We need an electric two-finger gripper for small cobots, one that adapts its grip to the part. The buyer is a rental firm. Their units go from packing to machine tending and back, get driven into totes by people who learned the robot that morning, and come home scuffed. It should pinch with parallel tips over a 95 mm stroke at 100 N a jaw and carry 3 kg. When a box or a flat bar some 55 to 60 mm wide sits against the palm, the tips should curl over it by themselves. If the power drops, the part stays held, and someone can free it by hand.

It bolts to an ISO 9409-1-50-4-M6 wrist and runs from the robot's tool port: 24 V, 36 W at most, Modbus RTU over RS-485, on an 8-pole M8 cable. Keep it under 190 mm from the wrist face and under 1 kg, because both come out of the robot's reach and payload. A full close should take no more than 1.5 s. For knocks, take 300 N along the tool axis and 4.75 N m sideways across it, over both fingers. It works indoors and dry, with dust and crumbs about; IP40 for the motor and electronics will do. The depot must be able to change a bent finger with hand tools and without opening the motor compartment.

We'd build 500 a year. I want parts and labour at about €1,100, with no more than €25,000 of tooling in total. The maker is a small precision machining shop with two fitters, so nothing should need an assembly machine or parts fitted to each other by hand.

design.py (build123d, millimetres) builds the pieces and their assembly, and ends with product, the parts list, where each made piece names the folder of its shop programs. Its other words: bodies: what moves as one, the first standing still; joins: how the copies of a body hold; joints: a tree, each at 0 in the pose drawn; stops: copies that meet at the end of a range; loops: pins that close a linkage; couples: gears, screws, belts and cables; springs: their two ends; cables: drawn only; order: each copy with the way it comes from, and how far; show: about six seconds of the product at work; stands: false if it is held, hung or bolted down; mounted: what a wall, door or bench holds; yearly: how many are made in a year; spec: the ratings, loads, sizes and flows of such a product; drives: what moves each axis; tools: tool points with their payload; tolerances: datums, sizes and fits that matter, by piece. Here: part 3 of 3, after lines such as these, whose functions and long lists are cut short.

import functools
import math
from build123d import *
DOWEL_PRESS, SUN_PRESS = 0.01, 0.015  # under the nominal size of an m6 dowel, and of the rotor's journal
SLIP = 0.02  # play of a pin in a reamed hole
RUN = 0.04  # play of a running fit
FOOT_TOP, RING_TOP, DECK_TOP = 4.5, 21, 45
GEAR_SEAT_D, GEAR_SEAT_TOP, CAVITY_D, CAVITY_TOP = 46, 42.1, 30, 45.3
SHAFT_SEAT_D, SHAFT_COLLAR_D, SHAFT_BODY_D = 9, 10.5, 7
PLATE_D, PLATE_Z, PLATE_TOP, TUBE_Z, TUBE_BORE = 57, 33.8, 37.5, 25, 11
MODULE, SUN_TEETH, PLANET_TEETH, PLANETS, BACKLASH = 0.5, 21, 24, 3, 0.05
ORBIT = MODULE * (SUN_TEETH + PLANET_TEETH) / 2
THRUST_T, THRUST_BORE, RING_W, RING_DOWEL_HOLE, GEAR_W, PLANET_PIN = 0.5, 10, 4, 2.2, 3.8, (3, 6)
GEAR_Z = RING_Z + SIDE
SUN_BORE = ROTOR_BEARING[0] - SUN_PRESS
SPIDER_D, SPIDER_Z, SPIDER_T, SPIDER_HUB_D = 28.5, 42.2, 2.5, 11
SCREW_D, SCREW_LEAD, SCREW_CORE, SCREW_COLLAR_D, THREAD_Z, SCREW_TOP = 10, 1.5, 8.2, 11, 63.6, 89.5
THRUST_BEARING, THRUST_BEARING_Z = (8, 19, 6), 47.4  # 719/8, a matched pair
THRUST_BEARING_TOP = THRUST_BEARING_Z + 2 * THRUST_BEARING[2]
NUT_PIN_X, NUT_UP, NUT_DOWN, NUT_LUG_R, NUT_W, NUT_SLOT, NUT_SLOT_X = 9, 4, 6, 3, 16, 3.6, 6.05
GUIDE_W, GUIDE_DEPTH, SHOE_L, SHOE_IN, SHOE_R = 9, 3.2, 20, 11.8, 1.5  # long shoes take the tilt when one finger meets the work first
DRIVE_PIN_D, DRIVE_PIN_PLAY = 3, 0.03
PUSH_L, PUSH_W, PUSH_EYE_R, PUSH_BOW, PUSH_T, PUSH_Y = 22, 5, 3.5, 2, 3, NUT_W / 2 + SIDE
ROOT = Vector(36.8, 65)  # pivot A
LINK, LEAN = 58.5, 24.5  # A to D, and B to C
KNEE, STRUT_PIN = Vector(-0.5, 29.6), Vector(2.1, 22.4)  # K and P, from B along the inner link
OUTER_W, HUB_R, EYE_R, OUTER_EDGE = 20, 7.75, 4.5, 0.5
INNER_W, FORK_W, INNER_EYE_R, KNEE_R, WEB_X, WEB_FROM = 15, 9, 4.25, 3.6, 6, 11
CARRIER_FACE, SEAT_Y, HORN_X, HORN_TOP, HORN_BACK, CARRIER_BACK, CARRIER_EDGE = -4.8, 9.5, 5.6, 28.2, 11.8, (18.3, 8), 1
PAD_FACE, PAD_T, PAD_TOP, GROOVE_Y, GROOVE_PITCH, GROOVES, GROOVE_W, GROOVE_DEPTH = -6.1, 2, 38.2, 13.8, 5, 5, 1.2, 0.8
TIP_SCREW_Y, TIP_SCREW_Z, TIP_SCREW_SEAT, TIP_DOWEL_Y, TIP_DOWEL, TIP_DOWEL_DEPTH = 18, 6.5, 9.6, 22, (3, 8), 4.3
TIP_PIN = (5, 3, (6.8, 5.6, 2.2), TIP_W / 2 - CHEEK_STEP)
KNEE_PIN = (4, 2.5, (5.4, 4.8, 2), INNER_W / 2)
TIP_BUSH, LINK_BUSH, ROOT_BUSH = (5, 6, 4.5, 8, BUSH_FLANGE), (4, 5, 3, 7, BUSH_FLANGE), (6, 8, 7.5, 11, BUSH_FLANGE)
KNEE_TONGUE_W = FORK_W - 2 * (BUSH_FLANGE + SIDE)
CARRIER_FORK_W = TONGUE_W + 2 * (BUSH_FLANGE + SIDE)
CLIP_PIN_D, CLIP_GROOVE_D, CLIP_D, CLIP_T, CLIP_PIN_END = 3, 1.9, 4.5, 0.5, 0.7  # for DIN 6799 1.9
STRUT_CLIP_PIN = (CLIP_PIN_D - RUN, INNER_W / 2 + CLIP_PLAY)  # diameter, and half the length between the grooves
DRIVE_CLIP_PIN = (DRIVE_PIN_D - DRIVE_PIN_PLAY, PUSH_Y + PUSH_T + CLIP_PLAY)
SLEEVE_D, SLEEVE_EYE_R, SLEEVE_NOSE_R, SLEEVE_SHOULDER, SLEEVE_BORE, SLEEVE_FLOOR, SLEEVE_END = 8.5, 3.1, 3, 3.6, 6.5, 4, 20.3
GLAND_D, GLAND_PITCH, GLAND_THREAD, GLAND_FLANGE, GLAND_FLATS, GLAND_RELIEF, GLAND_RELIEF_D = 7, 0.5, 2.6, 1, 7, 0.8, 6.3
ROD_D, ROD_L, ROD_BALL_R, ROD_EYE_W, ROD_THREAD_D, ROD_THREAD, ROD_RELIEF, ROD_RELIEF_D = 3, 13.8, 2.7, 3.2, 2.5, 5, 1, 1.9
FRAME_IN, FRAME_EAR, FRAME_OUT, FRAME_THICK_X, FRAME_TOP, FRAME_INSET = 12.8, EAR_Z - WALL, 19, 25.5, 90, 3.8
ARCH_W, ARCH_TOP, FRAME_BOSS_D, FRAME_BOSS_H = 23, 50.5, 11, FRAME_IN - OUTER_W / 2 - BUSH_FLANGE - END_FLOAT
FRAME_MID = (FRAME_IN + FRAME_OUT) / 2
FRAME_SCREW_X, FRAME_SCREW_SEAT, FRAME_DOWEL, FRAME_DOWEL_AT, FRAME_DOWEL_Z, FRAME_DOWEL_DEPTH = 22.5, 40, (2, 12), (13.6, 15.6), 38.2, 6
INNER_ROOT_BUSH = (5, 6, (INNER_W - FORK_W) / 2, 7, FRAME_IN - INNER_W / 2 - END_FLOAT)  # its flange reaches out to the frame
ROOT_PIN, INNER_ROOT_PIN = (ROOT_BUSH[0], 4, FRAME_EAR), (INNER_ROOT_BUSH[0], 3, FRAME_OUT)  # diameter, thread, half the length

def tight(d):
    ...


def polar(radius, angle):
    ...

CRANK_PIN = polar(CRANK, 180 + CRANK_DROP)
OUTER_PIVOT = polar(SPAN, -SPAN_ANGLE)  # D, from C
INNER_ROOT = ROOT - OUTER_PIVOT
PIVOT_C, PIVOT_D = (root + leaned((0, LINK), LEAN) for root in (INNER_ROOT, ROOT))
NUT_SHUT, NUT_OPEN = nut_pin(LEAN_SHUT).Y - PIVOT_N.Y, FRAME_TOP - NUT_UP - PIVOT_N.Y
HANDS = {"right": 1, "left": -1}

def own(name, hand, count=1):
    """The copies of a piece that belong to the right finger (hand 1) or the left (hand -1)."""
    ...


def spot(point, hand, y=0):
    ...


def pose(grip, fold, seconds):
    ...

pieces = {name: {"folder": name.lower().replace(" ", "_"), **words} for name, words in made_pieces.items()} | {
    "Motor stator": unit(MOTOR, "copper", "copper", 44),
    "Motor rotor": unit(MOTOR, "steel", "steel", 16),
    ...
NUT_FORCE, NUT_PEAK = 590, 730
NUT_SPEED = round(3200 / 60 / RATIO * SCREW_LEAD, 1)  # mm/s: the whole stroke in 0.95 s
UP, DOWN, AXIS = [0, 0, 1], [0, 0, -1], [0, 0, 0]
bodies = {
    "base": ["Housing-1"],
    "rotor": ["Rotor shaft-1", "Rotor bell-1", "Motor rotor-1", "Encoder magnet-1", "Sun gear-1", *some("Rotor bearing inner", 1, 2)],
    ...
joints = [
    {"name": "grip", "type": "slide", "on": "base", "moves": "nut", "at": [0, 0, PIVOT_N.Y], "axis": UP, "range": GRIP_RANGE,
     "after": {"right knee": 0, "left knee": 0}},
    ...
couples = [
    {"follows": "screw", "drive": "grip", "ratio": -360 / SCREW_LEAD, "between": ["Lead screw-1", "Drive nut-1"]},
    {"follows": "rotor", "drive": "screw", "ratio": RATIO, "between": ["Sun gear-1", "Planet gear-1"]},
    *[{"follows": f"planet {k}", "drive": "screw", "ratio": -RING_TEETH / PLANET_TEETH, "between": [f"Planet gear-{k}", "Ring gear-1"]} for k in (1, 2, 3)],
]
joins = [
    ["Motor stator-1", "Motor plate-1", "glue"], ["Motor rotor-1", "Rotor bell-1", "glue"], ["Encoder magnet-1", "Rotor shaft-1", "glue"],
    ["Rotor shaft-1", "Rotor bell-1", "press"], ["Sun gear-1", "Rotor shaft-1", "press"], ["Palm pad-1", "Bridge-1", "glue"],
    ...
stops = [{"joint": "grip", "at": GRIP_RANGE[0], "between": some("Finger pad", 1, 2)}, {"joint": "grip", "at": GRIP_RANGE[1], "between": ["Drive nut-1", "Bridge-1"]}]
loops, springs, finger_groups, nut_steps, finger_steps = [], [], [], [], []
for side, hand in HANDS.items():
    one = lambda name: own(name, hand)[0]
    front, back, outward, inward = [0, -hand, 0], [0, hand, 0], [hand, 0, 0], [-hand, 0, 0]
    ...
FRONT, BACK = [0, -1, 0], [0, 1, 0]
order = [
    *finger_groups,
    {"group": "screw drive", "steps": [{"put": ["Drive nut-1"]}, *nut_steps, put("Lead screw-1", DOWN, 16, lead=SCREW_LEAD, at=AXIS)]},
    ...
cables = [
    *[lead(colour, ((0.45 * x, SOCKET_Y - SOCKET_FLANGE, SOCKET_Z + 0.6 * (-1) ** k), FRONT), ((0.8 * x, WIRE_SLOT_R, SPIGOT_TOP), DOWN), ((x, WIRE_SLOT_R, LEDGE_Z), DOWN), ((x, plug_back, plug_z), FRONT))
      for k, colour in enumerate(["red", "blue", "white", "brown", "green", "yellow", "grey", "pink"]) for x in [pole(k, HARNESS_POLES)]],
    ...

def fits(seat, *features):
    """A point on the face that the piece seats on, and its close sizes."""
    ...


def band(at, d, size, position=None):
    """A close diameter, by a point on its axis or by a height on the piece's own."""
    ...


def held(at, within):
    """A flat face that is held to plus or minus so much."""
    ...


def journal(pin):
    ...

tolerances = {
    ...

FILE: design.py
    "Sun gear": fits((SHAFT_BODY_D / 2 - 0.3, 0, PLATE_TOP - GEAR_Z), band(GEAR_W / 2, SUN_BORE, "JS6")),
    "Planet gear": fits((PLANET_PIN[0], 0, 0), band(GEAR_W / 2, PLANET_PIN[0] + RUN, "H7")),
    "Ring gear": fits((GEAR_SEAT_D / 2 - 2, 0, 0), band(RING_W / 2, GEAR_SEAT_D - 2 * RUN, "h7")),
    "Planet carrier": fits((SPIDER_HUB_D / 2 - 0.5, 0, THRUST_BEARING_Z),
                           *[band(polar(ORBIT, 360 * k / PLANETS) + (0, 0, SPIDER_Z + 1), PLANET_PIN[0] - DOWEL_PRESS, "H6", 0.03) for k in range(PLANETS)]),
    "Lead screw": fits((SCREW_COLLAR_D / 2 - 0.5, 0, THRUST_BEARING_TOP), band(THRUST_BEARING_TOP - 2, THRUST_BEARING[0], "h6")),
    "Drive nut": fits((0, NUT_UP, NUT_W / 2), *[band((way * NUT_PIN_X, 0, NUT_W / 4), DRIVE_PIN_D, "H7") for way in (1, -1)],
                      *[held((way * (GUIDE_W / 2 - RUN), -NUT_DOWN, FRAME_IN + 1), 0.02) for way in (1, -1)]),
    "Push link": fits((PUSH_L / 2, -PUSH_BOW, PUSH_T / 2), *[band((x, 0), DRIVE_PIN_D, "H7") for x in (0, PUSH_L)]),
    "Frame": fits((FRAME_THICK_X, DECK_TOP, FRAME_MID), *[feature for way in (1, -1) for feature in (
        band((way * ROOT.X, ROOT.Y, FRAME_IN), ROOT_PIN[0], "H7", 0.03), band((way * INNER_ROOT.X, INNER_ROOT.Y, FRAME_MID), INNER_ROOT_PIN[0], "H7", 0.03),
        band((way * FRAME_DOWEL_AT[0], DECK_TOP + 2, FRAME_DOWEL_AT[1]), FRAME_DOWEL[0] + SLIP, "H7", 0.02),
        held((way * GUIDE_W / 2, INNER_ROOT.Y, FRAME_IN + 1), 0.02), held((way * ROOT.X, ROOT.Y + 4, FRAME_IN - FRAME_BOSS_H), 0.03), held((way * INNER_ROOT.X, INNER_ROOT.Y + 4, FRAME_IN), 0.03))]),
    "Outer finger link": fits((0, HUB_R - 2, OUTER_W / 2), band(0, ROOT_BUSH[1], "JS6"), band((0, LINK), TIP_BUSH[1], "JS6"), band(CRANK_PIN, DRIVE_PIN_D, "H7"), held((0, HUB_R - 2, -OUTER_W / 2), 0.05)),
    "Lower finger link": fits((WEB_X / 2, WEB_FROM, INNER_W / 2), held((WEB_X / 2, WEB_FROM, -INNER_W / 2), 0.05), *[feature for z in (INNER_W / 2 - 2, 2 - INNER_W / 2) for feature in (
        band(z, INNER_ROOT_BUSH[1], "JS6"), band(KNEE + (0, 0, z), KNEE_PIN[0], "H7"), band(STRUT_PIN + (0, 0, z), CLIP_PIN_D, "H7"))]),
    "Upper finger link": fits(KNEE + (0.5 - KNEE_R, 0, KNEE_TONGUE_W / 2), band(KNEE, LINK_BUSH[1], "JS6"), band((0, LINK), TIP_BUSH[1], "JS6")),
    "Finger carrier": fits((HORN_X, TIP_SCREW_Y, 0), band((HORN_X + 2, TIP_DOWEL_Y, 0), TIP_DOWEL[0] - DOWEL_PRESS, "H6"),
                           *[band(at + (0, 0, way * (CARRIER_FORK_W / 2 + 1)), TIP_PIN[0], "H7") for at in (Vector(), OUTER_PIVOT) for way in (1, -1)]),
    "Fingertip": fits((HORN_X, TIP_SCREW_Y, 0), band((HORN_X - 2, TIP_DOWEL_Y, 0), TIP_DOWEL[0] + SLIP, "H7")),
    "Tip pin": journal(TIP_PIN),
    "Knee pin": journal(KNEE_PIN),
    **{name: fits((d / 2 - 0.6, 0, half), band(0, d - RUN, "h7")) for name, (d, _, half) in (("Root pin", ROOT_PIN), ("Inner root pin", INNER_ROOT_PIN))},
    **{name: fits((d / 2 - 0.2, 0, near), band(0, d, "h6")) for name, (d, near) in (("Strut pin", STRUT_CLIP_PIN), ("Drive pin", DRIVE_CLIP_PIN))},
    "Strut sleeve": fits((SLEEVE_D / 2 - 0.3, 0, SLEEVE_END), band(0, CLIP_PIN_D, "H7")),
    "Strut gland": fits((GLAND_D / 2 + 0.2, 0, 0), band(-1, ROD_D, "H7")),
    "Strut rod": fits((ROD_D / 2 - 0.2, 0, -ROD_L), band(-ROD_L / 2, ROD_D - RUN, "h8"), band(0, DRIVE_PIN_D, "H7")),
    **{name: fits((flange / 2 - 0.25, 0, 0), band(-1, tight(d), "js6"), band(-1, bore, "H7"), held((flange / 2 - 0.25, 0, flange_t), 0.03))
       for name, (bore, d, _, flange, flange_t) in (("Root bush", ROOT_BUSH), ("Inner root bush", INNER_ROOT_BUSH), ("Link bush", LINK_BUSH), ("Tip bush", TIP_BUSH))},
}

product = {
    "name": "Two-finger adaptive robot gripper",
    "yearly": 500,
    "pieces": pieces, "bodies": bodies, "joins": joins, "joints": joints, "loops": loops, "couples": couples, "stops": stops, "springs": springs, "cables": cables, "order": order,
    "tolerances": tolerances, "stands": False, "mounted": ["Coupling-1"],
    "drives": [{"joint": "grip", "by": ["Motor stator-1", "Motor rotor-1"], "rated": NUT_FORCE, "peak": NUT_PEAK, "speed": NUT_SPEED, "brake": False}],
    "tools": [{"on": "Finger pad-1", "at": spot(PIVOT_C + Vector(PAD_FACE, (SEAT_Y + PAD_TOP) / 2), 1), "payload_kg": 3}],
    "show": [pose(NUT_OPEN, 0, 0.6), pose(NUT_SHUT, 0, 1.4), pose(NUT_OPEN, 0, 1.4), pose(0, 0, 0.4), pose(-7.6, 50, 1.3), pose(0, 0, 1.1)],
    "spec": {"grams": 900, "volts": 24, "watts": 36, "mates": [["Coupling-1", "PCD 50"]],
             # The nut's force serves both fingers; the torque is that of one.
             "work": [{"drive": "grip", "by": "motor", "out": "right outer root", "travel": 48, "newtons": 100 * LINK, "rated": NUT_FORCE}],
             # On each finger: the grip, half of 300 N along the tool axis, and half of 4.75 N m across it
             "loads": [{"on": own(piece, hand)[0], "newtons": newtons, "way": way} for hand in HANDS.values()
                       for piece, newtons, way in (("Finger pad", 100, [hand, 0, 0]), ("Fingertip", 150, DOWN), ("Fingertip", 27, BACK))]},
}
